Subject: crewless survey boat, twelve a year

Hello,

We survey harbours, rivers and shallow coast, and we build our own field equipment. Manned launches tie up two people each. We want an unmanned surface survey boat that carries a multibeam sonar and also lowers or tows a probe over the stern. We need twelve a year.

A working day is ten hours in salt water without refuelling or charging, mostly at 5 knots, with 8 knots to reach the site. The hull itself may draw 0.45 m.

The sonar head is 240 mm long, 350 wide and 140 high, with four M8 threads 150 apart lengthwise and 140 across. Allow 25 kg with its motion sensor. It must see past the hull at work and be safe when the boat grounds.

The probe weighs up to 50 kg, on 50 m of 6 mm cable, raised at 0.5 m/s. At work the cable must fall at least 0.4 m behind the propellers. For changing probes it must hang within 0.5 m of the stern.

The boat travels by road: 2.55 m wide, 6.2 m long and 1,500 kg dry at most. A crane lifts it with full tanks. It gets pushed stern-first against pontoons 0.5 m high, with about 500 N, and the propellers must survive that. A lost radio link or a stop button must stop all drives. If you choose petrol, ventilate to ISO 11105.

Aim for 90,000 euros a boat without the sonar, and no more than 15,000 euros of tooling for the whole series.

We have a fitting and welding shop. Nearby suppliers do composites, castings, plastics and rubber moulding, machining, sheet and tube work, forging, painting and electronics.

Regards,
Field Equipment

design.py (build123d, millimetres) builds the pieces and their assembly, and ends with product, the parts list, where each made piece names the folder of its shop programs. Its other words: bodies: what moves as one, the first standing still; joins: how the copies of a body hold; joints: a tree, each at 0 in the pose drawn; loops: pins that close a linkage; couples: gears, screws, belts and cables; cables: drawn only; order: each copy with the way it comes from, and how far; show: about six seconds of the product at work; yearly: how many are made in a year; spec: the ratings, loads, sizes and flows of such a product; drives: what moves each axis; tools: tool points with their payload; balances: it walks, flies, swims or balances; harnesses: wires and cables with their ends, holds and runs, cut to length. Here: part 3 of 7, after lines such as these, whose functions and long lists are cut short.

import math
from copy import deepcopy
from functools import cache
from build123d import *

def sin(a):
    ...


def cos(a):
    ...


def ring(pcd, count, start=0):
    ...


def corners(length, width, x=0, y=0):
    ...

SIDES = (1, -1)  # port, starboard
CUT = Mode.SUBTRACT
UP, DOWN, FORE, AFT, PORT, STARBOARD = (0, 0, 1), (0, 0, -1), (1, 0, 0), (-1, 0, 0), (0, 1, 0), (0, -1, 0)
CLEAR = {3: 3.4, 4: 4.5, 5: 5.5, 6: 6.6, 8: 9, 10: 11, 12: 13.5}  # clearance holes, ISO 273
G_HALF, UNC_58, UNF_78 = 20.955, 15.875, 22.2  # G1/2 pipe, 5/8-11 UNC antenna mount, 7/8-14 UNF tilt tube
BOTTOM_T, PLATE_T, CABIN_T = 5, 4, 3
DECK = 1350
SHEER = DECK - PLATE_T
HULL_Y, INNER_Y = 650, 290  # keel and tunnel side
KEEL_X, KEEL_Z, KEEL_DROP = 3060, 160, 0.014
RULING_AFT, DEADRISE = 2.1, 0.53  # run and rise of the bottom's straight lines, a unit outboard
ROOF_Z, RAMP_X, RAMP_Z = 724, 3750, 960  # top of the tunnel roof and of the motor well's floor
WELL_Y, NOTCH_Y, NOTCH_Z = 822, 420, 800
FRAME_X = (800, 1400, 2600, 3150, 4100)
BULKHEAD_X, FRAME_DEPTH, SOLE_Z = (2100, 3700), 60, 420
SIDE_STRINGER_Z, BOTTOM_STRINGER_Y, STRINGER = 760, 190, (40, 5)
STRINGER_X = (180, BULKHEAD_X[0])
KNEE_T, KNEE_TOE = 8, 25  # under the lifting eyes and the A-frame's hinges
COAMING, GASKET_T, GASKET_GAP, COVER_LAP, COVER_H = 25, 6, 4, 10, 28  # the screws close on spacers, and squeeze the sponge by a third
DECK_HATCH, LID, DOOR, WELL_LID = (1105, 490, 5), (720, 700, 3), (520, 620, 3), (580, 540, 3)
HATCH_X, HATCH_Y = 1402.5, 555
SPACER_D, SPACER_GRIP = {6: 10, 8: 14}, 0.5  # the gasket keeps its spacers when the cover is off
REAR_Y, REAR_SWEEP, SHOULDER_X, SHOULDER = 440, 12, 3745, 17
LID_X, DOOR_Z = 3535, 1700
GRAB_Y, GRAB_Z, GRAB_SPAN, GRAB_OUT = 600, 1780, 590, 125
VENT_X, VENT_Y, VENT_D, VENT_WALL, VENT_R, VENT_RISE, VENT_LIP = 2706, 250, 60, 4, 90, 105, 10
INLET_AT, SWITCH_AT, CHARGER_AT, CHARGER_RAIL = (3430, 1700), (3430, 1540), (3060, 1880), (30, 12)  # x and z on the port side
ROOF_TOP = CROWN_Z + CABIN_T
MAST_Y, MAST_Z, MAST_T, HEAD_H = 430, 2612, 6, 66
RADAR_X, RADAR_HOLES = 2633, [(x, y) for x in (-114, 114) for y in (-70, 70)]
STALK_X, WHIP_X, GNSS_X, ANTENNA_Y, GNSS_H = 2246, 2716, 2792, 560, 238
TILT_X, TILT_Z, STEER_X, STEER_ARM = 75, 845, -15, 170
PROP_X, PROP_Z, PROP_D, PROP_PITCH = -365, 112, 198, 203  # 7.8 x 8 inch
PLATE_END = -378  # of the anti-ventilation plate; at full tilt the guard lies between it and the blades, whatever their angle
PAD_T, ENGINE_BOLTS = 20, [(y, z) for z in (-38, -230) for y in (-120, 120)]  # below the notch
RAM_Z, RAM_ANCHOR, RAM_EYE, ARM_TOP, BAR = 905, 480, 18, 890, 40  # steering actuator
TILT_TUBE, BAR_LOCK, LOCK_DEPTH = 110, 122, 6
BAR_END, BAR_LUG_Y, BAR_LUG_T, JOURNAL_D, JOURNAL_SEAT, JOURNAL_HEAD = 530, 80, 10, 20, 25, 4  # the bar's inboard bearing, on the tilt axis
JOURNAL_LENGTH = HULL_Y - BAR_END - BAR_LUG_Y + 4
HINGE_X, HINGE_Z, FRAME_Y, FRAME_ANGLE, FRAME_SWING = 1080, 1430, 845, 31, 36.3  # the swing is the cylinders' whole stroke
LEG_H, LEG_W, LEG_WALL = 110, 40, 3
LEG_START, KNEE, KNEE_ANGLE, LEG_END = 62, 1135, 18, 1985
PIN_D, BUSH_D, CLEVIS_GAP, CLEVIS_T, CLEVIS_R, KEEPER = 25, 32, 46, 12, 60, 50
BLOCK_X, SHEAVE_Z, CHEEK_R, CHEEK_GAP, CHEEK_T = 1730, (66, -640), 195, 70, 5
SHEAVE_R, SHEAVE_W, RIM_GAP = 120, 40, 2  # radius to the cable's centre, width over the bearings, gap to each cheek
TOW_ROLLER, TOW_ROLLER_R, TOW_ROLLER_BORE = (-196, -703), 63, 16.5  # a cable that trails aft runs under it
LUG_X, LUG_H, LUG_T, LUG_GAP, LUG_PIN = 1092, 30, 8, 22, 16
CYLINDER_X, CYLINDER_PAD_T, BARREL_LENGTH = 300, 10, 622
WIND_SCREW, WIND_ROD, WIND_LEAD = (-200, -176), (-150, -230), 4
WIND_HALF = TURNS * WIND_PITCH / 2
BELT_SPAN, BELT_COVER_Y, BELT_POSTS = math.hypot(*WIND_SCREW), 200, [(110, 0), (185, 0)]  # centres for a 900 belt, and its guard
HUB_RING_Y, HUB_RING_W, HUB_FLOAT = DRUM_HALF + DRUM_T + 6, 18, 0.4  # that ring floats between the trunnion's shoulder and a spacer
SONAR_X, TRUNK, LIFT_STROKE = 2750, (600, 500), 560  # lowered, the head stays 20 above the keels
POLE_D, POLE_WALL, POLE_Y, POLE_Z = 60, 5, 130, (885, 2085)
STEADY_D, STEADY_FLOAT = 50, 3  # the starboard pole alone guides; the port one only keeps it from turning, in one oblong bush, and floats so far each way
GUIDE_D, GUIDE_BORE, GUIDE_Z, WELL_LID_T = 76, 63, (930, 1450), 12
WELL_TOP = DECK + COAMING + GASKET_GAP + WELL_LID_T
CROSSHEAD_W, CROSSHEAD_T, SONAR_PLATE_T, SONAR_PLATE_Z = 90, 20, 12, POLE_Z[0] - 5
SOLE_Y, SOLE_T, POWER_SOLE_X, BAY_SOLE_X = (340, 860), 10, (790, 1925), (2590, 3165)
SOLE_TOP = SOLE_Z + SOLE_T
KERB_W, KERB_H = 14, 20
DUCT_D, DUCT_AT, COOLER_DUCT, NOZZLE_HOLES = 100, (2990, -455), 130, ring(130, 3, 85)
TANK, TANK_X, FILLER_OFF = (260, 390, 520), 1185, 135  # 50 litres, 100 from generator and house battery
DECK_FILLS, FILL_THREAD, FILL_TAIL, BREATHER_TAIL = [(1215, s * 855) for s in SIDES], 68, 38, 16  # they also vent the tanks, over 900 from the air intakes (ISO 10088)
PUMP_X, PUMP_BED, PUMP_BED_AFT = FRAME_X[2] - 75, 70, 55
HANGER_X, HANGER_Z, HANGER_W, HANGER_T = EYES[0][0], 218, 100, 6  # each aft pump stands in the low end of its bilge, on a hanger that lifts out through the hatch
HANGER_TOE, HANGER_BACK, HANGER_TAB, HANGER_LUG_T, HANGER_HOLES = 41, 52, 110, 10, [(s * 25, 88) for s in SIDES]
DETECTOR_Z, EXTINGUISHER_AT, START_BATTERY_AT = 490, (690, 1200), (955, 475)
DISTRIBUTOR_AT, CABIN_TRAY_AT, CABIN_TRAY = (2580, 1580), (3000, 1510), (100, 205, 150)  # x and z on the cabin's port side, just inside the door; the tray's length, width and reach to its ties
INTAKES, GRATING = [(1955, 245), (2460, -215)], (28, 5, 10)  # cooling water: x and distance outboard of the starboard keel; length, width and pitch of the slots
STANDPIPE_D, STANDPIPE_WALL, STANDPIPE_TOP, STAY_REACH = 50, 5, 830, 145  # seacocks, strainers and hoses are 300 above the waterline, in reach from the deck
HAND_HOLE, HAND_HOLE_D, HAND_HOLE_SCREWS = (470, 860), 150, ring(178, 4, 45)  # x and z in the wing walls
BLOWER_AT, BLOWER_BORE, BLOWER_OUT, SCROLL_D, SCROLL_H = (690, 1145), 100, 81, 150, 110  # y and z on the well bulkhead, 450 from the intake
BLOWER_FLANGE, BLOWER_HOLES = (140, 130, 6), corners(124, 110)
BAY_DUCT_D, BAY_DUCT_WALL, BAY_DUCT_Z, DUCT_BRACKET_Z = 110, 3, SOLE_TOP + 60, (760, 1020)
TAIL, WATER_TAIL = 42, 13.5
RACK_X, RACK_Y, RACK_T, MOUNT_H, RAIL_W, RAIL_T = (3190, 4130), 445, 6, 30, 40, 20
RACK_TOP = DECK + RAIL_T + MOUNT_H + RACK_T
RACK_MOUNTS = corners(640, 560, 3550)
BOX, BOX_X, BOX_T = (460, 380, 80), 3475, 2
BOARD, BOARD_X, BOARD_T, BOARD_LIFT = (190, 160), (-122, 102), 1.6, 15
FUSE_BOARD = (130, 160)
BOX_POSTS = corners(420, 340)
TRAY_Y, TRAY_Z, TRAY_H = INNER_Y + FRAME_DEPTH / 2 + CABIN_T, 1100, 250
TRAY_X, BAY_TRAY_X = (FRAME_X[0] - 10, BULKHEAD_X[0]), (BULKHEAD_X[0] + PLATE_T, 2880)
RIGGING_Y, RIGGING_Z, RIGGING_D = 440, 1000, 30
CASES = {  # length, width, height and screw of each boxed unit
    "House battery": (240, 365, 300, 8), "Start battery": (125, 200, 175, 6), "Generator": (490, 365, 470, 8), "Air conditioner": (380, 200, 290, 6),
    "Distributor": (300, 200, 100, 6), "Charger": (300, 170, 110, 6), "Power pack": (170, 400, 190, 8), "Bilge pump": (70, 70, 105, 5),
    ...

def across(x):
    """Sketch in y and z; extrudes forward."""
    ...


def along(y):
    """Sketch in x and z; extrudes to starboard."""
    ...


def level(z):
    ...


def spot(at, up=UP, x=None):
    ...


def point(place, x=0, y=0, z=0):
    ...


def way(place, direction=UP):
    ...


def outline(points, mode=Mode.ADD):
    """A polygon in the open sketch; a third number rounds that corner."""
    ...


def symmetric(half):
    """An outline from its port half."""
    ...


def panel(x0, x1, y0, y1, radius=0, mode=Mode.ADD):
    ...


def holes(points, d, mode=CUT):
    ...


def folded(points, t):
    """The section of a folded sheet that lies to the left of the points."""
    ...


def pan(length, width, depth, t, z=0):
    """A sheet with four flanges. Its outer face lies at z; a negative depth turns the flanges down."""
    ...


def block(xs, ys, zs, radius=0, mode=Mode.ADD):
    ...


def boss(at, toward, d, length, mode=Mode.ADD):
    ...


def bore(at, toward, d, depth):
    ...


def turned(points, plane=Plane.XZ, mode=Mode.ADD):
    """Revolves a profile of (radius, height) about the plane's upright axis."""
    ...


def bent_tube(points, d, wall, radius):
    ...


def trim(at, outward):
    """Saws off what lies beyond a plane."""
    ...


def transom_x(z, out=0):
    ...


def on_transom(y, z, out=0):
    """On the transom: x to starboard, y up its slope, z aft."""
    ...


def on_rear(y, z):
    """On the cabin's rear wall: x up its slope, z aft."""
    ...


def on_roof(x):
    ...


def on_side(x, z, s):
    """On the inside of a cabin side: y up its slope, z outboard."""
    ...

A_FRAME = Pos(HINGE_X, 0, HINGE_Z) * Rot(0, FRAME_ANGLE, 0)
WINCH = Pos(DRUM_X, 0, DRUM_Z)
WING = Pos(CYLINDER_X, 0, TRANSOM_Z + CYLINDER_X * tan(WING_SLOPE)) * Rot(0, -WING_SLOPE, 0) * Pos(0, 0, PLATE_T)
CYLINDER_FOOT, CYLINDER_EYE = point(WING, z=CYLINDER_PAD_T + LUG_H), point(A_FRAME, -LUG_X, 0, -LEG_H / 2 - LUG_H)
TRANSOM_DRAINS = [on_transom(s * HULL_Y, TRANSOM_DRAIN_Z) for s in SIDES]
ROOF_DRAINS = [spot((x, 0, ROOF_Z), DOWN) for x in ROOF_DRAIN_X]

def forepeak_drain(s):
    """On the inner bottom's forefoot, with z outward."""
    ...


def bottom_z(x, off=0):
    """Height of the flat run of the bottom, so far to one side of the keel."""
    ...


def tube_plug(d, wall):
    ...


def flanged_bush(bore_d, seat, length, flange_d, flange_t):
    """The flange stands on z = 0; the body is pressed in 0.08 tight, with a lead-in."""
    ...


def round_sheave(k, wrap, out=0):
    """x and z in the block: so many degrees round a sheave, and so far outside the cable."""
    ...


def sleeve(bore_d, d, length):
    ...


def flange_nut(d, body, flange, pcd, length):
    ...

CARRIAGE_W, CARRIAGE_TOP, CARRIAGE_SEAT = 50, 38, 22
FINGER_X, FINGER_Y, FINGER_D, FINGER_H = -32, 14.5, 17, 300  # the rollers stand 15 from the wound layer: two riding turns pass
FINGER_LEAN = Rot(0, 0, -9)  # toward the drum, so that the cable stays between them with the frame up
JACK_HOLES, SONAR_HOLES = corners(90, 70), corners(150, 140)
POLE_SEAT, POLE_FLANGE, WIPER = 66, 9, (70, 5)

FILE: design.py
def make_steady_seal():
    r, out = STEADY_D / 2 - 0.5, WIPER[0] / 2 + 0.2
    with BuildPart() as seal:
        turned([(out - 4, 0), (out, 0), (out, WIPER[1]), (r, WIPER[1]), (r, WIPER[1] - 1), (out - 4, WIPER[1] - 1.5)])
    return seal.part


def make_pole_plug():
    return tube_plug(STEADY_D, POLE_WALL)


def make_steady_pole():
    return sleeve(STEADY_D - 2 * POLE_WALL, STEADY_D, POLE_Z[1] - POLE_Z[0])


def pole_holes(play):
    for s, d in zip(SIDES, (STEADY_D, POLE_D)):
        holes([(0, s * POLE_Y)], d + play)


def make_sonar_pole():
    return sleeve(POLE_D - 2 * POLE_WALL, POLE_D, POLE_Z[1] - POLE_Z[0])


def make_sonar_plate():
    with BuildPart() as plate:
        with BuildSketch():
            RectangleRounded(200, 2 * POLE_Y + POLE_D + 30, 30)
            pole_holes(0.3)
            holes(SONAR_HOLES, CLEAR[8])
            taps_for("Inertial unit", origin=(SONAR_X, 0))
        extrude(amount=SONAR_PLATE_T)
    return plate.part


def make_sonar_head():
    with BuildPart() as head:
        block((-120, 120), (-175, 175), (-140, 0), 70)
        fillet(head.edges().group_by(Axis.Z)[0], 35)
        for x, y in SONAR_HOLES:
            bore((x, y, 0), DOWN, 8, 16)
    return head.part


PINCH_Y = POLE_Y + POLE_D / 2 + 14


def make_crosshead():
    with BuildPart() as plate:
        with BuildSketch():
            RectangleRounded(CROSSHEAD_W, 2 * PINCH_Y + 26, 5)
            pole_holes(0)
            holes([(0, 0)], 31)
            holes(ring(46, 2), 5)
            for s in SIDES:
                panel(-2, 2, *sorted((s * POLE_Y, s * (PINCH_Y + 20))), mode=CUT)
        extrude(amount=CROSSHEAD_T)
        for s in SIDES:
            bore((0, s * PINCH_Y, CROSSHEAD_T / 2), AFT, CLEAR[8], CROSSHEAD_W / 2)
            bore((0, s * PINCH_Y, CROSSHEAD_T / 2), FORE, 8, CROSSHEAD_W / 2)
    return plate.part


def make_lift_jack():
    """Jack and nut find their places in their clearance holes, and are tightened with the carrier run down."""
    with BuildPart() as jack:
        block((-56, 56), (-46, 46), (0, 10), 6)
        block((-34, 34), (-40, 40), (10, 56), 10)
        boss((34, 0, 33), FORE, 44, 30)
        boss((64, 0, 33), FORE, 63, 120)
        bore((0, 0, 56), DOWN, 20.1, 39)
        with Locations(*[(x, y, 10) for x, y in JACK_HOLES]):
            Hole(CLEAR[8] / 2, 10)
    return jack.part


def make_lift_screw():
    top = POLE_Z[1] - WELL_TOP
    with BuildPart() as screw:
        turned([(0, 17.2), (10, 17.2), (10, 56.2), (14, 56.2), (14, top - 28 - LIFT_STROKE), (10, top - 28 - LIFT_STROKE), (10, top), (14, top), (14, top + 10), (0, top + 10)])
    return screw.part


def make_lift_nut():
    return flange_nut(20, 30, 58, 46, CROSSHEAD_T)


# ---- Outboards and steering

COWL = [(872, -425, 70, 130), (930, -425, 106, 140), (1000, -420, 120, 144), (1070, -412, 122, 143), (1140, -400, 120, 138), (1215, -383, 102, 126)]  # z, aft, fore, half width
COWL_CAP = [(1200, -378, 90, 116), (1222, -410, 100, 130), (1245, -446, 80, 134), (1266, -462, 35, 128), (1284, -425, -35, 104), (1298, -310, -140, 48)]
ENGINE_LEG = [(290, -300, -8, 38), (350, -306, -40, 47), (430, -314, -56, 52), (590, -343, -58, 64), (750, -385, -58, 88), (872, -420, -58, 122)]
RIGGING, RIGGING_WAY, FUEL_TAIL = (95, 128, 1075), (0.6, 0.36, 0.71), (92, 118, 985)
GEARCASE = [(PROP_Z, -272, 2, 17), (210, -270, 3, 20), (290, -285, 2, 25)]


def streamlined(rows, fullness):
    """A loft through level sections; a fullness of 0.55 gives ellipses, 0.9 nearly oblongs."""
    sections = []
    for z, aft, fore, half in rows:
        quarters = [[((aft + fore) / 2 + i * u * (fore - aft) / 2, j * v * half, z) for u, v in [(1, 0), (1, fullness), (fullness, 1), (0, 1)][::i * j]] for i, j in [(1, 1), (-1, 1), (-1, -1), (1, -1)]]
        sections.append(Face(Wire([Edge.make_bezier(*quarter) for quarter in quarters])))
    loft(sections)


def make_engine_cowl():
    with BuildPart() as cowl:
        streamlined(COWL, 0.74)
        streamlined(COWL_CAP, 0.66)
        block((-70, 200), (-200, 200), (860, 935), mode=CUT)
        with BuildSketch(level(992)):  # seam between hood and pan
            panel(-500, 200, -200, 200)
            with Locations((-150, 0)):
                Ellipse(264, 138, mode=CUT)
        extrude(amount=4, mode=CUT)
        with BuildSketch(Plane((-150, 0, 925), z_dir=(sin(12), 0, cos(12)), x_dir=(cos(12), 0, -sin(12)))):  # sloping seam of the side covers
            panel(-350, 60, -200, 200)
            RectangleRounded(536, 254, 110, mode=CUT)
        extrude(amount=4, mode=CUT)
        for s in SIDES:
            boss(Vector(RIGGING[0], s * RIGGING[1], RIGGING[2]), -Vector(RIGGING_WAY[0], s * RIGGING_WAY[1], RIGGING_WAY[2]), 40, 70)
            boss((FUEL_TAIL[0], s * FUEL_TAIL[1], FUEL_TAIL[2]), (-1, -s, 0), 12, 40)
    return cowl.part


def make_engine_leg():
    shaft = Plane((0, 0, PROP_Z), UP, PORT)
    with BuildPart() as leg:
        streamlined(ENGINE_LEG, 0.7)
        streamlined(GEARCASE, 0.55)
        turned([(0, 6), (22, -18, 30), (38, -90, 200), (38, PROP_X + 45), (0, PROP_X + 45)], shaft)
        bore((PROP_X + 45, 0, PROP_Z), FORE, 16.1, 70)
        with BuildSketch(level(NOTCH_Z - 508 - 6)):  # anti-ventilation plate
            outline(symmetric([(PLATE_END, 88, 25), (-200, 92, 200), (4, 14, 10)]))
        extrude(amount=9)
        with BuildSketch(level(335)):  # splash plate
            outline(symmetric([(-270, 50, 20), (-130, 74, 100), (0, 20, 12)]))
        extrude(amount=6)
        with BuildSketch(Plane.XZ):  # skeg, and the rib on the anti-ventilation plate
            outline([(-12, PROP_Z - 13), (-213, 0, 20), (-294, 0), (-270, 40, 40), (-268, PROP_Z - 13)])
            outline([(-280, 292), (PLATE_END + 8, 292), (PLATE_END + 32, 332, 10), (-280, 332)])
        extrude(amount=5, both=True)
        for s in SIDES:  # covers of the lower rubber mounts
            turned([(0, -195), (28, -195, 26), (28, -25, 14), (0, -25)], Plane((0, s * 48, 420), UP, PORT))
        block((-75, STEER_X + 24), (-34, 34), (398, 447), 20)
        boss((STEER_X, 0, 440), UP, 24, ARM_TOP - 445)
        with BuildSketch(level(ARM_TOP)):  # steering arm
            outline(symmetric([(-69, 40), (STEER_X + 20, 34), (STEER_X + STEER_ARM + 15, 14, 10)]))
            holes([(STEER_X + STEER_ARM, 0)], 10)
        extrude(amount=-16)
        block((-69, -52), (-25, 25), (850, ARM_TOP - 5))
    return leg.part


def make_swivel_bracket():
    """Alike on both sides: either end of its stainless tilt tube has the 7/8-14 UNF thread for steering gear."""
    with BuildPart() as bracket:
        boss((STEER_X, 0, 447.3), UP, 56, ARM_TOP - 16.3 - 447.3)
        with BuildSketch(Plane.XZ):
            outline([(STEER_X, 740), (5, TILT_Z - 26), (TILT_X, TILT_Z - 26), (TILT_X, TILT_Z + 26), (STEER_X, TILT_Z + 26)])
        extrude(amount=22, both=True)
        for d, half in ((52, 56.7), (30, TILT_TUBE), (UNF_78, TILT_TUBE + 22)):
            boss((TILT_X, -half, TILT_Z), PORT, d, 2 * half)
        bore((STEER_X, 0, 440), UP, 24.1, 450)
        for s in SIDES:  # drilled on fitting, for the tip of the steering bar's screw
            bore((TILT_X, s * BAR_LOCK, TILT_Z + UNF_78 / 2 - LOCK_DEPTH), UP, 8.2, LOCK_DEPTH)
    return bracket.part


def make_tilt_tube_cap():
    with BuildPart() as cap:
        hexagon(32, 0, 28)
        bore((0, 0, 0), UP, UNF_78, 24)
    return cap.part


def make_clamp_bracket():
    face = BOTTOM_T + PAD_T
    with BuildPart() as bracket:
        with BuildSketch(along(95), along(-57)):
            outline([(transom_x(530, face), 530), (transom_x(802, face), 802), (transom_x(802, -1), 802), (transom_x(765, -1), 765), (transom_x(765, -24), 765, 8),
                     (TILT_X + 29, TILT_Z - 15, 20), (TILT_X + 29, TILT_Z + 27, 24), (20, TILT_Z + 27, 30), (transom_x(802, face + 26), 802, 30), (transom_x(530, face + 20), 530, 8)])
            holes([(TILT_X, TILT_Z)], 30.1)
        extrude(amount=38)
        with BuildSketch(Plane(on_transom(0, NOTCH_Z, face))):
            panel(-140, 140, -275, -15, 12)
            panel(-57, 57, -215, 0, mode=CUT)
            holes(ENGINE_BOLTS, CLEAR[12])
        extrude(amount=12)
        ram = on_transom(0, NOTCH_Z, face + 19)
        boss(point(ram, 0, -270), way(ram, PORT), 34, 110)  # power tilt
    return bracket.part


def make_propeller_shaft():
    with BuildPart() as shaft:
        turned([(0, -114), (8, -114), (8, -44.5), (16, -44.5), (16, -40), (8, -40), (8, 29), (6, 29), (6, 48), (0, 48)])
        for s in SIDES:
            block((s * 6.5, s * 9), (-9, 9), (-40, 29), mode=CUT)
    return shaft.part


BLADE = [(26, 46, 7), (50, 74, 5), (72, 80, 4), (90, 56, 3), (PROP_D / 2 - 1, 18, 2)]  # radius, chord, thickness


def make_propeller():
    with BuildPart() as propeller:
        turned([(0, -40), (35, -40), (33, 15), (27, 46), (20, 46), (20, 30), (0, 30)])
        for turn in (0, 120, 240):
            for radius, chord, thickness in BLADE:
                with BuildSketch(Plane(Rot(0, 0, turn) * across(radius).location)):
                    Ellipse(chord / 2, thickness / 2, rotation=math.degrees(math.atan(PROP_PITCH / (math.tau * radius))))
            loft()
        with BuildSketch():
            Circle(8.02)
            Rectangle(13.04, 20, mode=Mode.INTERSECT)
        extrude(amount=50, both=True, mode=CUT)
    return propeller.part


def make_steering_bar():
    """Screws onto the tilt tube (7/8-14 UNF), turns in a lug at its other end, and carries the actuator, which so tilts with the engine."""
    with BuildPart() as bar:
        with BuildSketch(across(TILT_TUBE)):
            Rectangle(BAR, BAR)
        extrude(amount=BAR_END - TILT_TUBE)
        bore((BAR_END, 0, 0), AFT, 10, 28)
        bore((TILT_TUBE, 0, 0), FORE, UNF_78, 30)
        bore((RAM_ANCHOR, 0, BAR / 2), DOWN, 10, 28)
        bore((BAR_LOCK, 0, 0), UP, 8, BAR)  # a set screw pins it to the tube with its post upright
    return bar.part


def make_bar_lug():
    with BuildPart() as lug:
        with BuildSketch(Plane.XZ):
            low, high = TILT_Z - 55, TILT_Z + 45
            outline([(transom_x(low), low), (TILT_X + 28, TILT_Z - 22, 20), (TILT_X + 28, TILT_Z + 22, 20), (transom_x(high), high)])
            holes([(TILT_X, TILT_Z)], JOURNAL_SEAT)
        extrude(amount=BAR_LUG_T / 2, both=True)
    return lug.part


def make_bar_bush():
    return flanged_bush(JOURNAL_D + 0.3, JOURNAL_SEAT, BAR_LUG_T, 32, 3)


def make_bar_journal():
    r = JOURNAL_D / 2
    with BuildPart() as journal:
        turned([(5.25, -JOURNAL_LENGTH), (r - 0.5, -JOURNAL_LENGTH), (r, 1 - JOURNAL_LENGTH), (r, 0), (14, 0), (14, JOURNAL_HEAD), (5.25, JOURNAL_HEAD)])
    return journal.part


def pivot_sleeve(seat):
    shoulder, top = RAM_Z - RAM_EYE / 2 - 0.2 - seat, RAM_Z + RAM_EYE / 2 + 0.2 - seat
    with BuildPart() as post:
        turned([(5.25, 0), (12, 0), (12, shoulder), (7.96, shoulder), (7.96, top - 0.5), (7.46, top), (5.25, top)])
    return post.part


def make_anchor_post():
    return pivot_sleeve(TILT_Z + BAR / 2)


def make_tiller_post():
    return pivot_sleeve(ARM_TOP)


def ram_eye():
    with BuildSketch() as eye:
        Circle(15)
        Circle(8, mode=CUT)
    extrude(eye.sketch, amount=RAM_EYE / 2, both=True)


def make_steering_actuator():
    with BuildPart() as body:
        ram_eye()
        block((11, 28), (-9, 9), (-8, 8))
        block((26, 76), (-25, 25), (-24, 76), 8)
        boss((76, 0, 0), FORE, 40, 264)
        boss((76, 0, 50), FORE, 48, 110)
        bore((340, 0, 0), AFT, 20.1, 260)
    return body.part


def make_steering_rod():
    with BuildPart() as rod:
        ram_eye()
        boss((-11, 0, 0), AFT, 14, 14)
        boss((-24, 0, 0), AFT, 20, 278)
    return rod.part


# ---- Soles, tanks, rack and trays

DUCT_Z = (SOLE_TOP + CASES["Air conditioner"][2] + 2, DECK + KERB_H - 2)
PUMP_BEDS = [Pos(PUMP_X, s * HULL_Y, bottom_z(PUMP_X - PUMP_BED_AFT, PUMP_BED)) for s in SIDES]
HANGERS = [Pos(HANGER_X, s * HULL_Y, HANGER_Z) * Rot(0, 0, 90 - 90 * s) for s in SIDES]  # y points outboard

UNITS = {
    "House battery": [Pos(x, HATCH_Y, SOLE_TOP) * Rot(0, 0, a) for x, a in ((1535, 180), (1790, 0))],
    "Start battery": [Pos(START_BATTERY_AT[0], s * START_BATTERY_AT[1], SOLE_TOP) for s in SIDES],
    "Generator": [Pos(1665, -HATCH_Y, SOLE_TOP)],
    "Air conditioner": [Pos(DUCT_AT[0] - COOLER_DUCT, DUCT_AT[1], SOLE_TOP)],
    "Distributor": [on_side(*DISTRIBUTOR_AT, 1) * Rot(0, 180, 0) * Pos(0, 0, CHARGER_RAIL[1])],
    "Charger": [on_side(*CHARGER_AT, 1) * Rot(0, 180, 0) * Pos(0, 0, CHARGER_RAIL[1])],  # beside the shore inlet
    "Extinguisher": [spot((BULKHEAD_X[0] - CHARGER_RAIL[1], s * EXTINGUISHER_AT[0], EXTINGUISHER_AT[1]), AFT, (0, -s, 0)) for s in SIDES],
    "Vapour detector": [hanger * spot((0, HANGER_BACK - HANGER_T, DETECTOR_Z - HANGER_Z), STARBOARD, UP) for hanger in HANGERS],
    "Power pack": [Pos(620, 0, ROOF_Z + 12)],
    "Bilge pump": [place for s, hanger, bed in zip(SIDES, HANGERS, PUMP_BEDS) for place in (hanger * Rot(0, 0, 90), bed * Pos(0, 0, 8) * Rot(0, 0, 90 * s))],
    **{name: [Pos(4040, y, RACK_TOP)] for name, y in (("Computer", 325), ("Network switch", 85), ("Radio", -115), ("Sonar processor", -318))},
    "Inertial unit": [Pos(SONAR_X, 0, SONAR_PLATE_Z + SONAR_PLATE_T)],  # on the same plate as the sonar head
    **{name: [Pos(x, y, MAST_Z) * Rot(180, 0, 0) for y in ys]
       for name, x, ys in (("Dome camera", 2832, (235, -235)), ("Bow camera", 2890, (70,)), ("Side light", 2730, (390, -390)), ("Masthead light", 2903, (-60,)))},
    "Stern light": [Pos(2658, -110, MAST_Z) * Rot(0, 180, 0)],
}


def case_holes(name):
    length, width, _, d = CASES[name]
    return corners(length - 40, width + 2 * d + 6) if length > 100 else ring(width + 2 * d + 6, 2, 90)


def taps_for(*names, side=None, origin=(0, 0)):
    """Tapped holes under boxed units, in the open sketch."""
    for name in names:
        spots = [point(place, *hole) for place in UNITS[name] for hole in case_holes(name) if side is None or place.position.Y * side > 0]
        holes([(p.X - origin[0], p.Y - origin[1]) for p in spots], CASES[name][3])


TANK_HOLES, FILLER_HOLES = corners(TANK[0] + 28, TANK[1] - 60), ring(90, 4, 45)
NECK, NECK_WAY = [(0, 0, 30), (0, 0, 50), (0, 35, 85)], (0, sin(45), cos(45))  # it leans toward the deck fill
FILL_TAILS = {"fill": (0, -14, -50), "vent": (0, 25, -50)}


def sole(xs, s, *units):
    with BuildPart() as plate:
        with BuildSketch(level(SOLE_Z)):
            panel(*xs, *sorted(s * y for y in SOLE_Y), 10)
            taps_for(*units, side=s)
            if xs[0] < TANK_X:
                holes([(TANK_X + x, s * HATCH_Y + y) for x, y in TANK_HOLES], 8)
                holes([(TANK_X, s * HATCH_Y)], 220)
                panel(HANGER_X - HANGER_W / 2 - 5, HANGER_X + HANGER_W / 2 + 5, *sorted(s * (HULL_Y + y) for y in (-HANGER_TOE - 6, HANGER_BACK + 0.3)), 4, CUT)
        extrude(amount=SOLE_T)
    return plate.part


def make_battery_sole():
    return sole(POWER_SOLE_X, 1, "House battery", "Start battery")


def make_generator_sole():
    return sole(POWER_SOLE_X, -1, "Generator", "Start battery")


def make_starboard_bay_sole():
    return sole(BAY_SOLE_X, -1, "Air conditioner")


def make_pump_bed():
    with BuildPart() as plate:
        with BuildSketch():
            panel(-PUMP_BED_AFT, FRAME_X[2] - PUMP_X, -PUMP_BED, PUMP_BED)
            holes([(y, x) for x, y in case_holes("Bilge pump")], 5)
            holes([(0, 0)], 40)
        extrude(amount=8)
    return plate.part


def make_pump_hanger():
    """Screwed down in the hatch's corner; the sole's edge and the vee of the bottom steady its foot."""
    top = SHEER - HANGER_Z
    with BuildPart() as hanger:
        with BuildSketch(Plane.YZ):
            folded([(-HANGER_TOE, -HANGER_T), (HANGER_BACK, -HANGER_T), (HANGER_BACK, top), (HANGER_TAB, top)], HANGER_T)
        extrude(amount=HANGER_W / 2, both=True)
        bore((0, 0, 0), DOWN, 30, HANGER_T)
        for _, x in case_holes("Bilge pump"):
            bore((x, 0, 0), DOWN, 5, HANGER_T)
        for _, x in case_holes("Vapour detector"):
            bore((x, HANGER_BACK, DETECTOR_Z - HANGER_Z), STARBOARD, 5, HANGER_T)
        for x, y in HANGER_HOLES:
            bore((x, y, top), UP, CLEAR[8], HANGER_T)
    return hanger.part


def make_hanger_lug():
    """Lies under the deck, astride the knee."""
    toe = HATCH_Y + DECK_HATCH[1] / 2 - COVER_LAP - COAMING + 5 - HULL_Y
    with BuildPart() as lug:
        with BuildSketch():
            panel(-HANGER_W / 2, HANGER_W / 2, HANGER_BACK + 10, toe + 40, 5)
            panel(-KNEE_T / 2 - 0.15, KNEE_T / 2 + 0.15, toe, toe + 40, mode=CUT)
            holes(HANGER_HOLES, 8)
        extrude(amount=-HANGER_LUG_T)
    return lug.part


def make_bay_duct():
    """Draws fuel vapour from the floor of the power bay."""
    return sleeve(BAY_DUCT_D - 2 * BAY_DUCT_WALL, BAY_DUCT_D, BLOWER_AT[1] - SCROLL_H / 2 - 1 - BAY_DUCT_Z)


def make_duct_bracket():
    r = BAY_DUCT_D / 2 + 12
    with BuildPart() as bracket:
        with BuildSketch():
            panel(-BLOWER_OUT, 0, -r, r)
            Circle(r)
            Circle(BAY_DUCT_D / 2 + 0.15, mode=CUT)
        extrude(amount=PLATE_T)
    return bracket.part


def make_pack_bed():
    with BuildPart() as plate:
        with BuildSketch():
            RectangleRounded(170, 460, 10)
            RectangleRounded(90, 360, 15, mode=CUT)
            holes(case_holes("Power pack"), 8)
        extrude(amount=12)
    return plate.part


def make_charger_rail():
    """Distributor and extinguishers hang on the same rails."""
    half = CASES["Charger"][0] / 2
    with BuildPart() as bar:
        block((-half, half), (-CHARGER_RAIL[0] / 2, CHARGER_RAIL[0] / 2), (-CHARGER_RAIL[1], 0))
        with Locations(*[(x, 0) for x, y in case_holes("Charger")[::2]]):
            Hole(3)
    return bar.part


def make_tank_base():
    with BuildPart() as plate:
        with BuildSketch():
            RectangleRounded(TANK[0] + 56, TANK[1] + 16, 10)
            holes(TANK_HOLES, CLEAR[8])
        extrude(amount=PLATE_T)
    return plate.part


def make_tank_wall():
    x, y = TANK[0] / 2, TANK[1] / 2
    with BuildPart() as wall:
        with BuildSketch():
            folded([(CABIN_T - x, -y), (x, -y), (x, y)], CABIN_T)
        extrude(amount=TANK[2])
    return wall.part


def make_tank_baffle():
    half = TANK[1] / 2 - CABIN_T
    with BuildPart() as plate:
        with BuildSketch(Plane.YZ):
            outline([(30 - half, 0), (half - 30, 0), (half, 30), (half, TANK[2] - 40), (-half, TANK[2] - 40), (-half, 30)])
            holes([(0, 140), (0, 340)], 80)
        extrude(amount=CABIN_T)
    return plate.part


def make_tank_top():
    with BuildPart() as plate:
        with BuildSketch():
            RectangleRounded(TANK[0] + 12, TANK[1] + 12, 8)
            with Locations((0, FILLER_OFF)):
                Circle(30, mode=CUT)
                holes(FILLER_HOLES, 5)
        extrude(amount=6)
    return plate.part


def make_tank_filler():
    with BuildPart() as filler:
        neck = FILL_TAIL / 2
        turned([(neck - 3, -10), (29, -10), (29, 0), (54, 0), (54, 6), (34, 6), (34, 30), (neck - 3, 30)])
        bent_tube(NECK, FILL_TAIL, 3, 25)
        with BuildSketch(Plane(NECK[-1], FORE, NECK_WAY)):  # flap against blow-back, open
            Rectangle(FILL_TAIL - 2, 2)
        extrude(amount=-25)
        for s in SIDES:  # pick-up and level sender
            boss((s * 22.5, 0, -10), DOWN, 10, TANK[2] - 20)
        with Locations(*[(x, y, 6) for x, y in FILLER_HOLES]):
            Hole(CLEAR[5] / 2, 6)
        sockets("Tank filler")
    return filler.part


def make_deck_fill():
    r = FILL_THREAD / 2
    with BuildPart() as fill:
        turned([(0, -18), (r, -18), (r, 0), (r + 10, 0), (r + 8, 4), (r - 3, 4), (r - 3, 2), (r - 4, 2), (r - 4, 5), (0, 5)])
        for at, d in zip(FILL_TAILS.values(), (FILL_TAIL, BREATHER_TAIL)):
            boss(at, UP, d, 32)
            bore(at, UP, d - 5, 48)
            block((1 - d / 2, d / 2 - 1), (at[1] - 1, at[1] + 1), (at[2], at[2] + 3))  # cross bars hold the cap's chain and the gauze
        block((-15, 15), (-2, 2), (2, 5), mode=CUT)  # for the cap's key
    return fill.part


def make_deck_fill_nut():
    return sleeve(FILL_THREAD, FILL_THREAD + 16, 8)


BOTTOM_SLOPE = math.degrees(math.atan(math.hypot(KEEL_DROP, DEADRISE - RULING_AFT * KEEL_DROP)))


def standpipe(intake):
    with BuildPart() as pipe:
        with BuildSketch(level(-STANDPIPE_D)):
            Circle(STANDPIPE_D / 2)
            Circle(STANDPIPE_D / 2 - STANDPIPE_WALL, mode=CUT)
        extrude(amount=STANDPIPE_D + STANDPIPE_TOP - bottom_z(*intake))
        trim((0, 0, 0), (sin(BOTTOM_SLOPE), 0, -cos(BOTTOM_SLOPE)))
    return pipe.part


def make_generator_standpipe():
    return standpipe(INTAKES[0])


def make_cooler_standpipe():
    return standpipe(INTAKES[1])


def make_standpipe_stay():
    r = STANDPIPE_D / 2 + 10
    with BuildPart() as stay:
        with BuildSketch():
            outline(symmetric([(STAY_REACH, 2 * r), (0, r)]))
            Circle(r)
            Circle(STANDPIPE_D / 2 + 0.15, mode=CUT)
        extrude(amount=PLATE_T)
    return stay.part


def make_sea_nipple():
    spigot, r = STANDPIPE_D / 2 - STANDPIPE_WALL - 0.1, STANDPIPE_D / 2 - 1
    with BuildPart() as nipple:
        turned([(6, -PLATE_T), (spigot, -PLATE_T), (spigot, 0), (r, 0), (r, 20), (9, 20), (9, 24), (G_HALF / 2, 25.5), (G_HALF / 2, 34.5), (9, 36), (6, 36)])
    return nipple.part


SEACOCK_H, STRAINER_TAIL = 55, (65, 0, 45)


def make_seacock():
    with BuildPart() as valve:
        hexagon(32, 0, SEACOCK_H)
        boss((0, 0, 32), PORT, 18, 22)
        block((-26, 26), (22, 66), (8, 72), 6)  # spring-return motor
        bore((0, 0, 0), UP, G_HALF, 18)
        bore((0, 0, SEACOCK_H), DOWN, G_HALF, 16)
    return valve.part


def make_strainer():
    with BuildPart() as strainer:  # bowl, basket and lid as one
        turned([(0, -14), (G_HALF / 2, -14), (G_HALF / 2, 0), (13, 0), (13, 24), (40, 24, 10), (40, 115), (45, 115), (45, 135, 4), (0, 135)])
        hexagon(30, 0, 10)
        boss(STRAINER_TAIL, AFT, WATER_TAIL, 30)
        block((-30, 30), (-4, 4), (135, 147), 3)  # the lid's grip
    return strainer.part


def skin_fitting(thread_d, tail_d, height):
    with BuildPart() as fitting:
        turned([(0, -TAIL), (tail_d / 2, -TAIL), (tail_d / 2, -18), (thread_d / 2, -18), (thread_d / 2, 0), (thread_d / 2 + 10, 0), (thread_d / 2 + 10, height, 4), (tail_d / 2 - 2, height), (tail_d / 2 - 2, 3 - TAIL), (0, 3 - TAIL)])
    return fitting.part


def make_exhaust_outlet():
    return skin_fitting(40, 25.5, 6)


def make_water_outlet():
    return skin_fitting(22, WATER_TAIL, 6)


def make_air_grille():
    """A clamshell that opens downward."""
    r = BLOWER_BORE / 2
    with BuildPart() as grille:
        with BuildSketch():
            RectangleRounded(*BLOWER_FLANGE)
            Circle(r, mode=CUT)
            holes(BLOWER_HOLES, CLEAR[5])
        extrude(amount=3)
        for wall, mode in ((3, Mode.ADD), (1, CUT)):
            with BuildSketch(Plane.YZ):
                outline([(-r - 10, 3), (r + wall, 3), (r + wall, 82 + wall, 50 + wall), (-r - 10, 82 + wall)])
            extrude(amount=r + wall, both=True, mode=mode)
    return grille.part


def make_air_nozzle():
    """Blows forward and inboard, along the rack; the air comes back through the manhole."""
    with BuildPart() as nozzle:
        bent_tube([(0, 0, -TAIL), (0, 0, 190), (100 * cos(25), 100 * sin(25), 190)], DUCT_D, 2, 70)
        with BuildSketch():
            Circle(72)
            Circle(DUCT_D / 2 - 1, mode=CUT)
            holes(NOZZLE_HOLES, CLEAR[4])
        extrude(amount=6)
        block((1 - DUCT_D / 2, DUCT_D / 2 - 1), (-1, 1), (-TAIL, 0))  # guide vane
    return nozzle.part


def make_air_duct():
    """Pushed over the air conditioner's spigot and the nozzle's tail; it carries 200 m3/h at 7 m/s"""
    return sleeve(DUCT_D - 2, DUCT_D + 6, DUCT_Z[1] - DUCT_Z[0])


def make_inspection_plate():
    r = HAND_HOLE_D / 2
    with BuildPart() as plate:  # its ring and screw-out lid as one
        turned([(0, -2), (r - 5, -2), (r - 5, -16), (r, -16), (r, 0), (r + 25, 0), (r + 25, 6, 3), (r, 6), (r, 4), (r - 2, 4), (r - 2, 6), (0, 6)])
        with Locations(*[(x, y, 6) for x, y in HAND_HOLE_SCREWS]):
            Hole(CLEAR[4] / 2)
        for x, y in ring(80, 2):
            bore((x, y, 6), DOWN, 30, 5)
    return plate.part


def tie_slots(name, frame):
    """Two slots beside each lane of a tie station."""
    place, lanes, pitch = STATIONS[name][1:4]
    spots = [frame.to_local_coords(point(place, (k - lanes / 2) * pitch)) for k in range(lanes + 1)]
    with Locations(*[(p.X, p.Y) for p in spots]):
        SlotOverall(22, 7, mode=CUT)


def cable_tray(xs, *stations):
    with BuildPart() as tray:
        with BuildSketch(along(TRAY_Y)):
            panel(*xs, TRAY_Z - TRAY_H / 2, TRAY_Z + TRAY_H / 2)
            for name in stations:
                tie_slots(name, along(TRAY_Y))
        extrude(amount=CABIN_T)
    return tray.part


def make_cable_tray():
    return cable_tray(TRAY_X, "Port aft tie", "Port middle tie")


def make_bay_tray():
    return cable_tray(BAY_TRAY_X, "Port bay tie", "Port scuttle tie")


def make_cabin_tray():
    place, (length, width, reach) = STATIONS["Cabin tie"][1], CABIN_TRAY
    face = Plane(place.position, FORE, way(place, PORT))
    with BuildPart() as tray:
        with BuildSketch(face):
            outline([(-length / 2, reach - width, 10), (length / 2, reach - width, 10), (length / 2, reach), (-length / 2, reach)])
            tie_slots("Cabin tie", face)
        extrude(amount=-CABIN_T)
    return tray.part


def make_rack_rail():
    with BuildPart() as bar:
        block((RACK_X[0], RACK_MOUNTS[0][0] + 40), (-RAIL_W / 2, RAIL_W / 2), (0, RAIL_T))
        with Locations(*[(x, 0, RAIL_T) for x, y in RACK_MOUNTS[::2]]):
            Hole(4)
    return bar.part


def stud_spacer(d, height, stud, flats=None, across_d=None):
    """A spacer with a stud below and a tapped hole above."""
    with BuildPart() as spacer:
        if flats:
            hexagon(flats, 0, height)
        else:
            boss((0, 0, 0), UP, across_d, height)
        boss((0, 0, 0), DOWN, d, stud)
        bore((0, 0, height), DOWN, d, 2 * d + 2)
    return spacer.part


def make_rack_mount():
    return stud_spacer(8, MOUNT_H, 16, across_d=40)


def make_box_post():
    return stud_spacer(5, BOX[2] - BOX_T, 8, 8)


def make_board_post():
    return stud_spacer(3, BOARD_LIFT, 8, 5.5)


def board_holes(size):
    return corners(size[0] - 10, size[1] - 50)


BOARD_POSTS = [(x + dx, y) for size, x in zip((BOARD, FUSE_BOARD), BOARD_X) for dx, y in board_holes(size)]


def make_rack_plate():
    with BuildPart() as plate:
        with BuildSketch(level(RACK_TOP - RACK_T)):
            panel(*RACK_X, -RACK_Y, RACK_Y, 15)
            holes(RACK_MOUNTS, CLEAR[8])
            holes([(BOX_X + x, y) for x, y in BOX_POSTS], 5)
            holes([(BOX_X + x, y) for x, y in BOARD_POSTS], 3)
            taps_for("Computer", "Network switch", "Radio", "Sonar processor")
            for side in HANDS:
                tie_slots(f"{side} rack tie", Plane.XY)
        extrude(amount=RACK_T)
    return plate.part


def make_control_box():
    with BuildPart() as box:
        pan(*BOX, BOX_T)
        with BuildSketch():
            holes(BOX_POSTS, CLEAR[5], Mode.ADD)
            holes(BOARD_POSTS, CLEAR[3], Mode.ADD)
        extrude(amount=BOX_T, mode=CUT)
        for name in ("Port box transit", "Starboard box transit", "Front box transit"):
            transit_opening(name, BOX_T, CLEAR[5], CONTROL_BOX.inverse())
    return box.part


def make_box_lid():
    with BuildPart() as lid:
        pan(BOX[0] + 10, BOX[1] + 10, -16, BOX_T, BOX_T)
        with Locations(*BOX_POSTS):
            Hole(CLEAR[5] / 2)
    return lid.part


def bare_board(size):
    with BuildPart() as board:
        with BuildSketch():
            Rectangle(*size)
            holes(board_holes(size), 3.2)
        extrude(amount=BOARD_T)
    return board.part


def make_control_board():
    return bare_board(BOARD)


def make_fuse_board():
    return bare_board(FUSE_BOARD)


# ---- Bought equipment

def sockets(name):
    for at, out, kind in SOCKETS[name].values():
        if kind.startswith("ring"):
            boss(at, DOWN, 18, 12)
            boss(at, UP, int(kind[6:]), 12)
        else:
            boss(at, -Vector(out), 17, 14)


def case(name, fins=0):
    """The housing of a boxed unit, with its mounting flange and sockets."""
    length, width, height, d = CASES[name]
    block((-length / 2, length / 2), (-width / 2 - 2 * d - 5, width / 2 + 2 * d + 5), (0, 6), 5)
    block((-length / 2, length / 2), (-width / 2, width / 2), (6, height), length / 2 - 1 if length == width else min(length, width) / 12)
    for x, y in case_holes(name):
        bore((x, y, 0), UP, CLEAR[d], 6)
    if fins:
        with BuildSketch(level(height)) as gaps:
            with GridLocations(0, (width - 30) / fins, 1, fins):
                Rectangle(length, (width - 30) / fins - 4)
        extrude(gaps.sketch, amount=-12, mode=CUT)
    sockets(name)


def boxed_unit(name, fins=0):
    with BuildPart() as unit:
        case(name, fins)
    return unit.part


def make_house_battery():
    return boxed_unit("House battery")


def make_start_battery():
    return boxed_unit("Start battery")


def make_generator():
    length, width, height, _ = CASES["Generator"]
    with BuildPart() as generator:
        case("Generator")
        fillet(generator.faces().filter_by(lambda f: abs(f.center().Z - height) < 1e-6)[0].outer_wire().edges(), 25)
        block((-length / 2 - 4, length / 2 + 4), (-width / 2 - 2, width / 2 + 2), (290, 305), 30)  # joint of the sound shield
    return generator.part


def make_air_conditioner():
    height = CASES["Air conditioner"][2]
    with BuildPart() as unit:
        case("Air conditioner")
        boss((COOLER_DUCT, 0, height), UP, DUCT_D, TAIL)
        block((-170, 60), (-80, 80), (height - 4, height), 5, CUT)  # filter of the return air
    return unit.part


def make_distributor():
    with BuildPart() as unit:
        case("Distributor")
        boss((90, 0, CASES["Distributor"][2]), UP, 60, 25)  # the isolator's hand override
    return unit.part


def make_charger():
    return boxed_unit("Charger", 10)


def make_power_pack():
    length, width, height, _ = CASES["Power pack"]
    with BuildPart() as pack:
        case("Power pack")
        for s in SIDES:  # motor and oil tank on either side of the valve block
            block((-length, length), (s * 50, s * width), (95, height + 1), mode=CUT)
            boss((0, s * 50, 112), (0, s, 0), 140 - 15 * s, width / 2 - 55)
    return pack.part


def make_bilge_pump():
    return boxed_unit("Bilge pump")


def make_blower():
    """Its flange lies on z = 0; the inlet points down, along -y, into the duct."""
    half, spigot = SCROLL_H / 2, BAY_DUCT_D / 2 - BAY_DUCT_WALL - 0.2
    with BuildPart() as blower:
        with BuildSketch():
            RectangleRounded(*BLOWER_FLANGE)
            holes(BLOWER_HOLES, 5)
        extrude(amount=8)
        boss((0, 0, 0), UP, BLOWER_BORE + 6, BLOWER_OUT)
        turned([(0, -half - 22), (spigot, -half - 22), (spigot, -half), (SCROLL_D / 2, -half), (SCROLL_D / 2, half), (35, half), (35, half + 55, 5), (0, half + 55)], level(BLOWER_OUT))
        bore((0, 3 - half, BLOWER_OUT), PORT, SCROLL_D - 6, SCROLL_H - 6)  # without its wheel
        bore((0, 0, BLOWER_OUT), STARBOARD, BLOWER_BORE, SCROLL_H)
        bore((0, 0, 0), UP, BLOWER_BORE, BLOWER_OUT)
    return blower.part


def make_extinguisher():
    length, width, height, _ = CASES["Extinguisher"]
    with BuildPart() as unit:
        case("Extinguisher")
        block((-length, 70), (-width, width), (30, height + 1), mode=CUT)
        boss((70, 0, height - width / 2), AFT, width - 4, length / 2 + 65)  # the bottle in its cradle, behind the valve head
    return unit.part


def make_vapour_detector():
    return boxed_unit("Vapour detector")


def make_earth_stud():
    with BuildPart() as stud:
        hexagon(13, 0, 10)
        boss((0, 0, -9), UP, 6, 33)
    return stud.part


def make_computer():
    return boxed_unit("Computer", 12)


def make_network_switch():
    return boxed_unit("Network switch")


def make_radio():
    return boxed_unit("Radio", 6)


def make_sonar_processor():
    return boxed_unit("Sonar processor", 12)


def make_inertial_unit():
    return boxed_unit("Inertial unit")


def make_dome_camera():
    with BuildPart() as camera:
        case("Dome camera")
        turned([(0, 70), (42, 70), (42, 140, 41), (0, 140)])
    return camera.part


def make_bow_camera():
    with BuildPart() as camera:
        case("Bow camera")
        boss((30, 0, 92), FORE, 66, 28)
        bore((58, 0, 92), AFT, 56, 8)
    return camera.part


def make_side_light():
    with BuildPart() as lamp:
        case("Side light")
        boss((14, 0, 70), UP, 68, 45)  # lens
    return lamp.part


def sector_light(name):
    with BuildPart() as lamp:
        case(name)
        turned([(0, 15), (16, 15), (26, 32), (26, 68, 18), (0, 68)], Plane((0, 0, 27), UP, PORT))
    return lamp.part


def make_masthead_light():
    return sector_light("Masthead light")


def make_stern_light():
    return sector_light("Stern light")


def make_radar():
    with BuildPart() as dome:
        turned([(0, 0), (150, 0), (150, 26), (200, 26, 10), (208, 66), (247, 104, 14), (200, 316, 40), (0, 326)])
        for x, y in RADAR_HOLES:
            bore((x, y, 0), UP, 8, 18)
        sockets("Radar")
    return dome.part


def make_wind_sensor():
    with BuildPart() as sensor:
        turned([(4, 0), (18, 0), (18, 270), (24, 322), (39, 334), (39, 424, 12), (0, 424), (0, 18), (4, 18)])
        sockets("Wind sensor")
    return sensor.part


def make_whip_antenna():
    with BuildPart() as whip:
        turned([(4, 0), (12, 0), (12, 190), (7, 205), (5, 550), (10, 556), (10, 576, 6), (0, 576), (0, 18), (4, 18)])
        sockets("Whip antenna")
    return whip.part


def make_gnss_post():
    with BuildPart() as post:
        turned([(4, 0), (14, 0), (14, GNSS_H), (6.2, GNSS_H), (6.2, GNSS_H + 4.5), (UNC_58 / 2, GNSS_H + 6.2), (UNC_58 / 2, GNSS_H + 18.3), (6.2, GNSS_H + 20), (0, GNSS_H + 20), (0, 22), (4, 22)])
    return post.part


def make_gnss_antenna():
    with BuildPart() as antenna:
        turned([(UNC_58 / 2, 0), (22, 0), (58, 16), (58, 48, 20), (0, 58), (0, 22), (UNC_58 / 2, 22)])
        sockets("GNSS antenna")
    return antenna.part


def make_stop_button():
    with BuildPart() as button:
        turned([(0, -50), (11, -50), (11, 0), (15, 0), (15, 10), (10, 10), (10, 18), (20, 18), (20, 30, 8), (0, 32)])
    return button.part


def make_main_switch():
    with BuildPart() as switch:
        turned([(0, -50), (11, -50), (11, 0), (15, 0), (15, 12, 2), (0, 12)])
        block((-14, 14), (-4, 4), (12, 28), 3)
    return switch.part


def make_button_nut():
    return sleeve(22, 30, 8)


def make_shore_inlet():
    with BuildPart() as inlet:
        turned([(0, -45), (24, -45), (24, 0), (50, 0), (50, 5), (42, 7), (42, 20, 5), (0, 20)])
    return inlet.part


def make_inlet_nut():
    return sleeve(48, 62, 8)


def make_rigging_gland():
    with BuildPart() as gland:
        turned([(RIGGING_D / 2, -16), (20, -16), (20, 0), (27, 0), (27, 8), (24, 8), (24, 32, 5), (RIGGING_D / 2, 32)])
    return gland.part


def make_gland_nut():
    return sleeve(40, 52, 7)


def make_exhaust_outlet_nut():
    return make_gland_nut()


def make_water_outlet_nut():
    return make_button_nut()


def make_pole_grommet():
    return flanged_bush(7, POLE_D - 2 * POLE_WALL, 20, POLE_D - 4, 4)


TRANSIT_T = 15


def transit_holes(name):
    lanes, pitch = STATIONS[name][2:4]
    return ring(lanes * pitch + 22, 2)


def transit_opening(name, t, screw=4, frame=Pos()):
    """Cuts the window and screw holes for a cable transit."""
    place, lanes, pitch = STATIONS[name][1:4]
    with BuildSketch(Plane(frame * place)) as window:
        RectangleRounded(lanes * pitch, pitch + 2, 4)
        holes(transit_holes(name), screw, Mode.ADD)
    extrude(window.sketch, amount=-t, mode=CUT)


def make_transit(name):
    """A split frame with one sealing insert for each cable; spare lanes are blind."""
    lanes, pitch = STATIONS[name][2:4]
    with BuildPart() as frame:
        with BuildSketch():
            RectangleRounded(lanes * pitch + 38, pitch + 14, 5)
            holes(transit_holes(name), CLEAR[4 if name in WALL_TRANSITS else 5])
            for x, d in LANES[name]:
                holes([(x, 0)], d)
        extrude(amount=TRANSIT_T)
    return frame.part


# ---- Standard parts, A4 stainless; the bearings are sealed (2RS)
# Screws in tapped holes get threadlocker. Fittings and bolts that pass through plating are bedded in polyurethane sealant

HEXAGON = {5: (8, 3.5, 4.7), 6: (10, 4, 5.2), 8: (13, 5.3, 6.8), 10: (16, 6.4, 8.4), 12: (18, 7.5, 10.8), 20: (30, 12.5, 18)}  # across flats, head, nut
CAP_HEAD = {3: (5.5, 2.5), 4: (7, 3), 5: (8.5, 4), 6: (10, 5), 8: (13, 6)}  # diameter, key
BUTTON_HEAD = {4: (7.6, 2.5), 5: (9.5, 3), 6: (10.5, 4), 8: (14, 5)}


def hexagon(flats, z, height, mode=Mode.ADD):
    with BuildSketch(level(z)) as face:
        RegularPolygon(flats / 2, 6, major_radius=False)
    extrude(face.sketch, amount=height, mode=mode)


@cache
def make_screw(name):
    standard, size = name.split(" M")
    d, length = map(int, size.split("x"))
    with BuildPart() as screw:
        turned([(0, 0), (d / 2, 0), (d / 2, 0.6 - length), (d / 2 - 0.6, -length), (0, -length)])
        if standard == "ISO4017":
            hexagon(HEXAGON[d][0], 0, HEXAGON[d][1])
        elif standard == "ISO4762":
            boss((0, 0, 0), UP, CAP_HEAD[d][0], d)
            hexagon(CAP_HEAD[d][1], d, -0.55 * d, CUT)
        elif standard == "ISO7380":
            r = BUTTON_HEAD[d][0] / 2
            turned([(0, 0), (r, 0), (r, 0.1 * d), (0.8 * r, 0.35 * d), (0.45 * r, 0.55 * d), (0, 0.55 * d)])
            hexagon(BUTTON_HEAD[d][1], 0.55 * d, -0.35 * d, CUT)
        else:
            hexagon(d / 2, 0, -d / 2, CUT)
    return screw.part


@cache
def make_nut(d):
    flats, _, height = HEXAGON[d]
    with BuildPart() as nut:
        hexagon(flats, 0, height)
        boss((0, 0, height), UP, 0.85 * flats, 0.3 * d)
        Hole(d / 2)
    return nut.part


def make_pivot_washer():
    return sleeve(10.5, 20, 2)


def make_hatch_spacer():
    return sleeve(6.4, SPACER_D[6], GASKET_GAP)


def make_sill_spacer():
    return sleeve(8.4, SPACER_D[8], GASKET_GAP)


def make_pin_clip():
    with BuildPart() as clip:
        with BuildSketch():
            Circle(11.5)
            Circle(6, mode=CUT)
            panel(0, 12, -5.2, 5.2, mode=CUT)
        extrude(amount=1.3)
    return clip.part


def make_sheave_inner_ring():
    return sleeve(25, 32, 12)


def make_sheave_outer_ring():
    return sleeve(32.1, 47, 12)


def make_stub_inner_ring():
    return sleeve(25, 33.6, 15)


def make_stub_outer_ring():
    return sleeve(33.7, 52, 15)


def make_hub_inner_ring():
    return sleeve(60, 71, HUB_RING_W)


def make_hub_outer_ring():
    return sleeve(71.1, 95, HUB_RING_W)


# ---- Where each copy stands

FLIP = Rot(180, 0, 0)


def spread(places, points, z=0, flipped=False):
    """Each of the points, on each of the places."""
    places = places if isinstance(places, list) else [places]
    return [place * Pos(x, y, z) * (FLIP if flipped else Pos()) for place in places for x, y in points]


def athwart(place, y, hand, x=0, z=0):
    """On a line across the boat, with z to port (1) or to starboard (-1)."""
    return place * spot((x, y, z), (0, hand, 0))


def on_winch(y, hand, points=((0, 0),)):
    return [athwart(WINCH, y, hand, x, z) for x, z in points]


def on_both_sides(y, points):
    return on_winch(y, 1, points) + on_winch(-y, -1, points)


def bottom_stringer(s, off):
    lowest = abs(off)
    return spot((STRINGER_X[0], s * (HULL_Y + off - math.copysign(STRINGER[1] / 2, off)), bottom_z(STRINGER_X[0], lowest) + STRINGER[0] / 2), PORT, (1, 0, -KEEL_DROP))


HATCHES = {"Hatch": (DECK_HATCH, [Pos(HATCH_X, s * HATCH_Y, DECK) for s in SIDES]), "Lid": (LID, [on_roof(LID_X)]),
           "Door": (DOOR, [on_rear(0, DOOR_Z)]), "Trunk": (WELL_LID, [Pos(SONAR_X, 0, DECK)])}
KNEES = [A_FRAME * Pos(-KNEE, FRAME_Y, 0), A_FRAME * Pos(-KNEE, -FRAME_Y, 0) * FLIP]
UPPER_LEGS = [knee * Rot(0, 0, KNEE_ANGLE) for knee in KNEES]
HINGES = [Pos(HINGE_X, s * FRAME_Y, HINGE_Z) * Rot(0, 0, 90 - 90 * s) for s in SIDES]  # y points outboard
BLOCK = A_FRAME * Pos(-BLOCK_X, 0, 0)
SHEAVES = [athwart(BLOCK, 0, 1, 0, z) for z in SHEAVE_Z]
CHEEK_OUT, CLEVIS_OUT, LUG_OUT = CHEEK_GAP / 2 + CHEEK_T, CLEVIS_GAP / 2 + CLEVIS_T, LUG_GAP / 2 + LUG_T
CYLINDER_WAY = (CYLINDER_EYE - CYLINDER_FOOT).normalized()
CYLINDERS = [spot(CYLINDER_FOOT + (0, s * FRAME_Y, 0), CYLINDER_WAY, (CYLINDER_WAY.Z, 0, -CYLINDER_WAY.X)) for s in SIDES]
LUG_PINS = [*[WING * Pos(0, s * FRAME_Y, CYLINDER_PAD_T + LUG_H) for s in SIDES], *[A_FRAME * Pos(-LUG_X, s * FRAME_Y, -LEG_H / 2 - LUG_H) * Rot(0, 180, 0) for s in SIDES]]
# The cable runs over the upper sheave, down the aft side of both, and falls from the lower one, 490 aft of the propellers.
# It hangs from where the tangents of the two end poses cross
FALL_AT = athwart(BLOCK, 0, 1, *round_sheave(1, 90 + FRAME_ANGLE + FRAME_SWING / 2, SHEAVE_R / cos(FRAME_SWING / 2) - SHEAVE_R)).position
TOW_ROLLER_AT = athwart(BLOCK, 0, 1, *TOW_ROLLER)
CARRIAGE_AT = athwart(WINCH, CARRIAGE_W / 2 + WIND_HALF, -1, *WIND_SCREW)
FINGERS = [athwart(CARRIAGE_AT * FINGER_LEAN, CARRIAGE_TOP, 1, FINGER_X, CARRIAGE_W / 2 + s * FINGER_Y) for s in SIDES]
BELT_GUARD = WINCH * spot((0, BELT_COVER_Y + CABIN_T, 0), PORT, (WIND_SCREW[0], 0, WIND_SCREW[1]))
VENTS = [Pos(VENT_X, s * VENT_Y, ROOF_TOP) for s in SIDES]
GRABS = [on_rear(s * REAR_Y, GRAB_Z) * Pos(0, 0, -CABIN_T) * Rot(-s * REAR_SWEEP, 0, 0) * Pos(0, s * (GRAB_Y - REAR_Y), CABIN_T) for s in SIDES]
ENGINES = [Pos(0, s * HULL_Y, 0) for s in SIDES]
PROPELLERS = [spot((PROP_X, s * HULL_Y, PROP_Z), AFT, DOWN) for s in SIDES]
ANCHORS = [Vector(TILT_X, s * (HULL_Y - RAM_ANCHOR), RAM_Z) for s in SIDES]
TILLERS = [Vector(STEER_X + STEER_ARM, s * HULL_Y, RAM_Z) for s in SIDES]
RAMS = [spot(a, UP, b - a) for a, b in zip(ANCHORS, TILLERS)]
SONAR, POLES = Pos(SONAR_X, 0, 0), ring(2 * POLE_Y, 2, 90)
POLE_BUSHES = [place for pole in POLES for place in spread(SONAR, [pole], GUIDE_Z[1]) + spread(SONAR, [pole], GUIDE_Z[0], True)]
LIFT_NUT = SONAR * Pos(0, 0, POLE_Z[1] - CROSSHEAD_T) * FLIP
DRAINS = [*TRANSOM_DRAINS, *ROOF_DRAINS, *map(forepeak_drain, SIDES)]

# Flat plates that serve on both sides, turned over
PAIRS = ["Aft outer bottom", "Aft inner bottom", "Aft side", "Aft strake", "Aft tunnel side", "Wing wall", "Wing splay", "Wing top", "Scuttle kerb", "Stern frame", "Hatch frame", "Midship frame",
         "Sole bearer", "Shoulder frame", "Bow frame", "Fore knee", "Main bulkhead", "Collision bulkhead", "Corner bevel", "Aft bevel", "Middle bevel", "Fore bevel"]
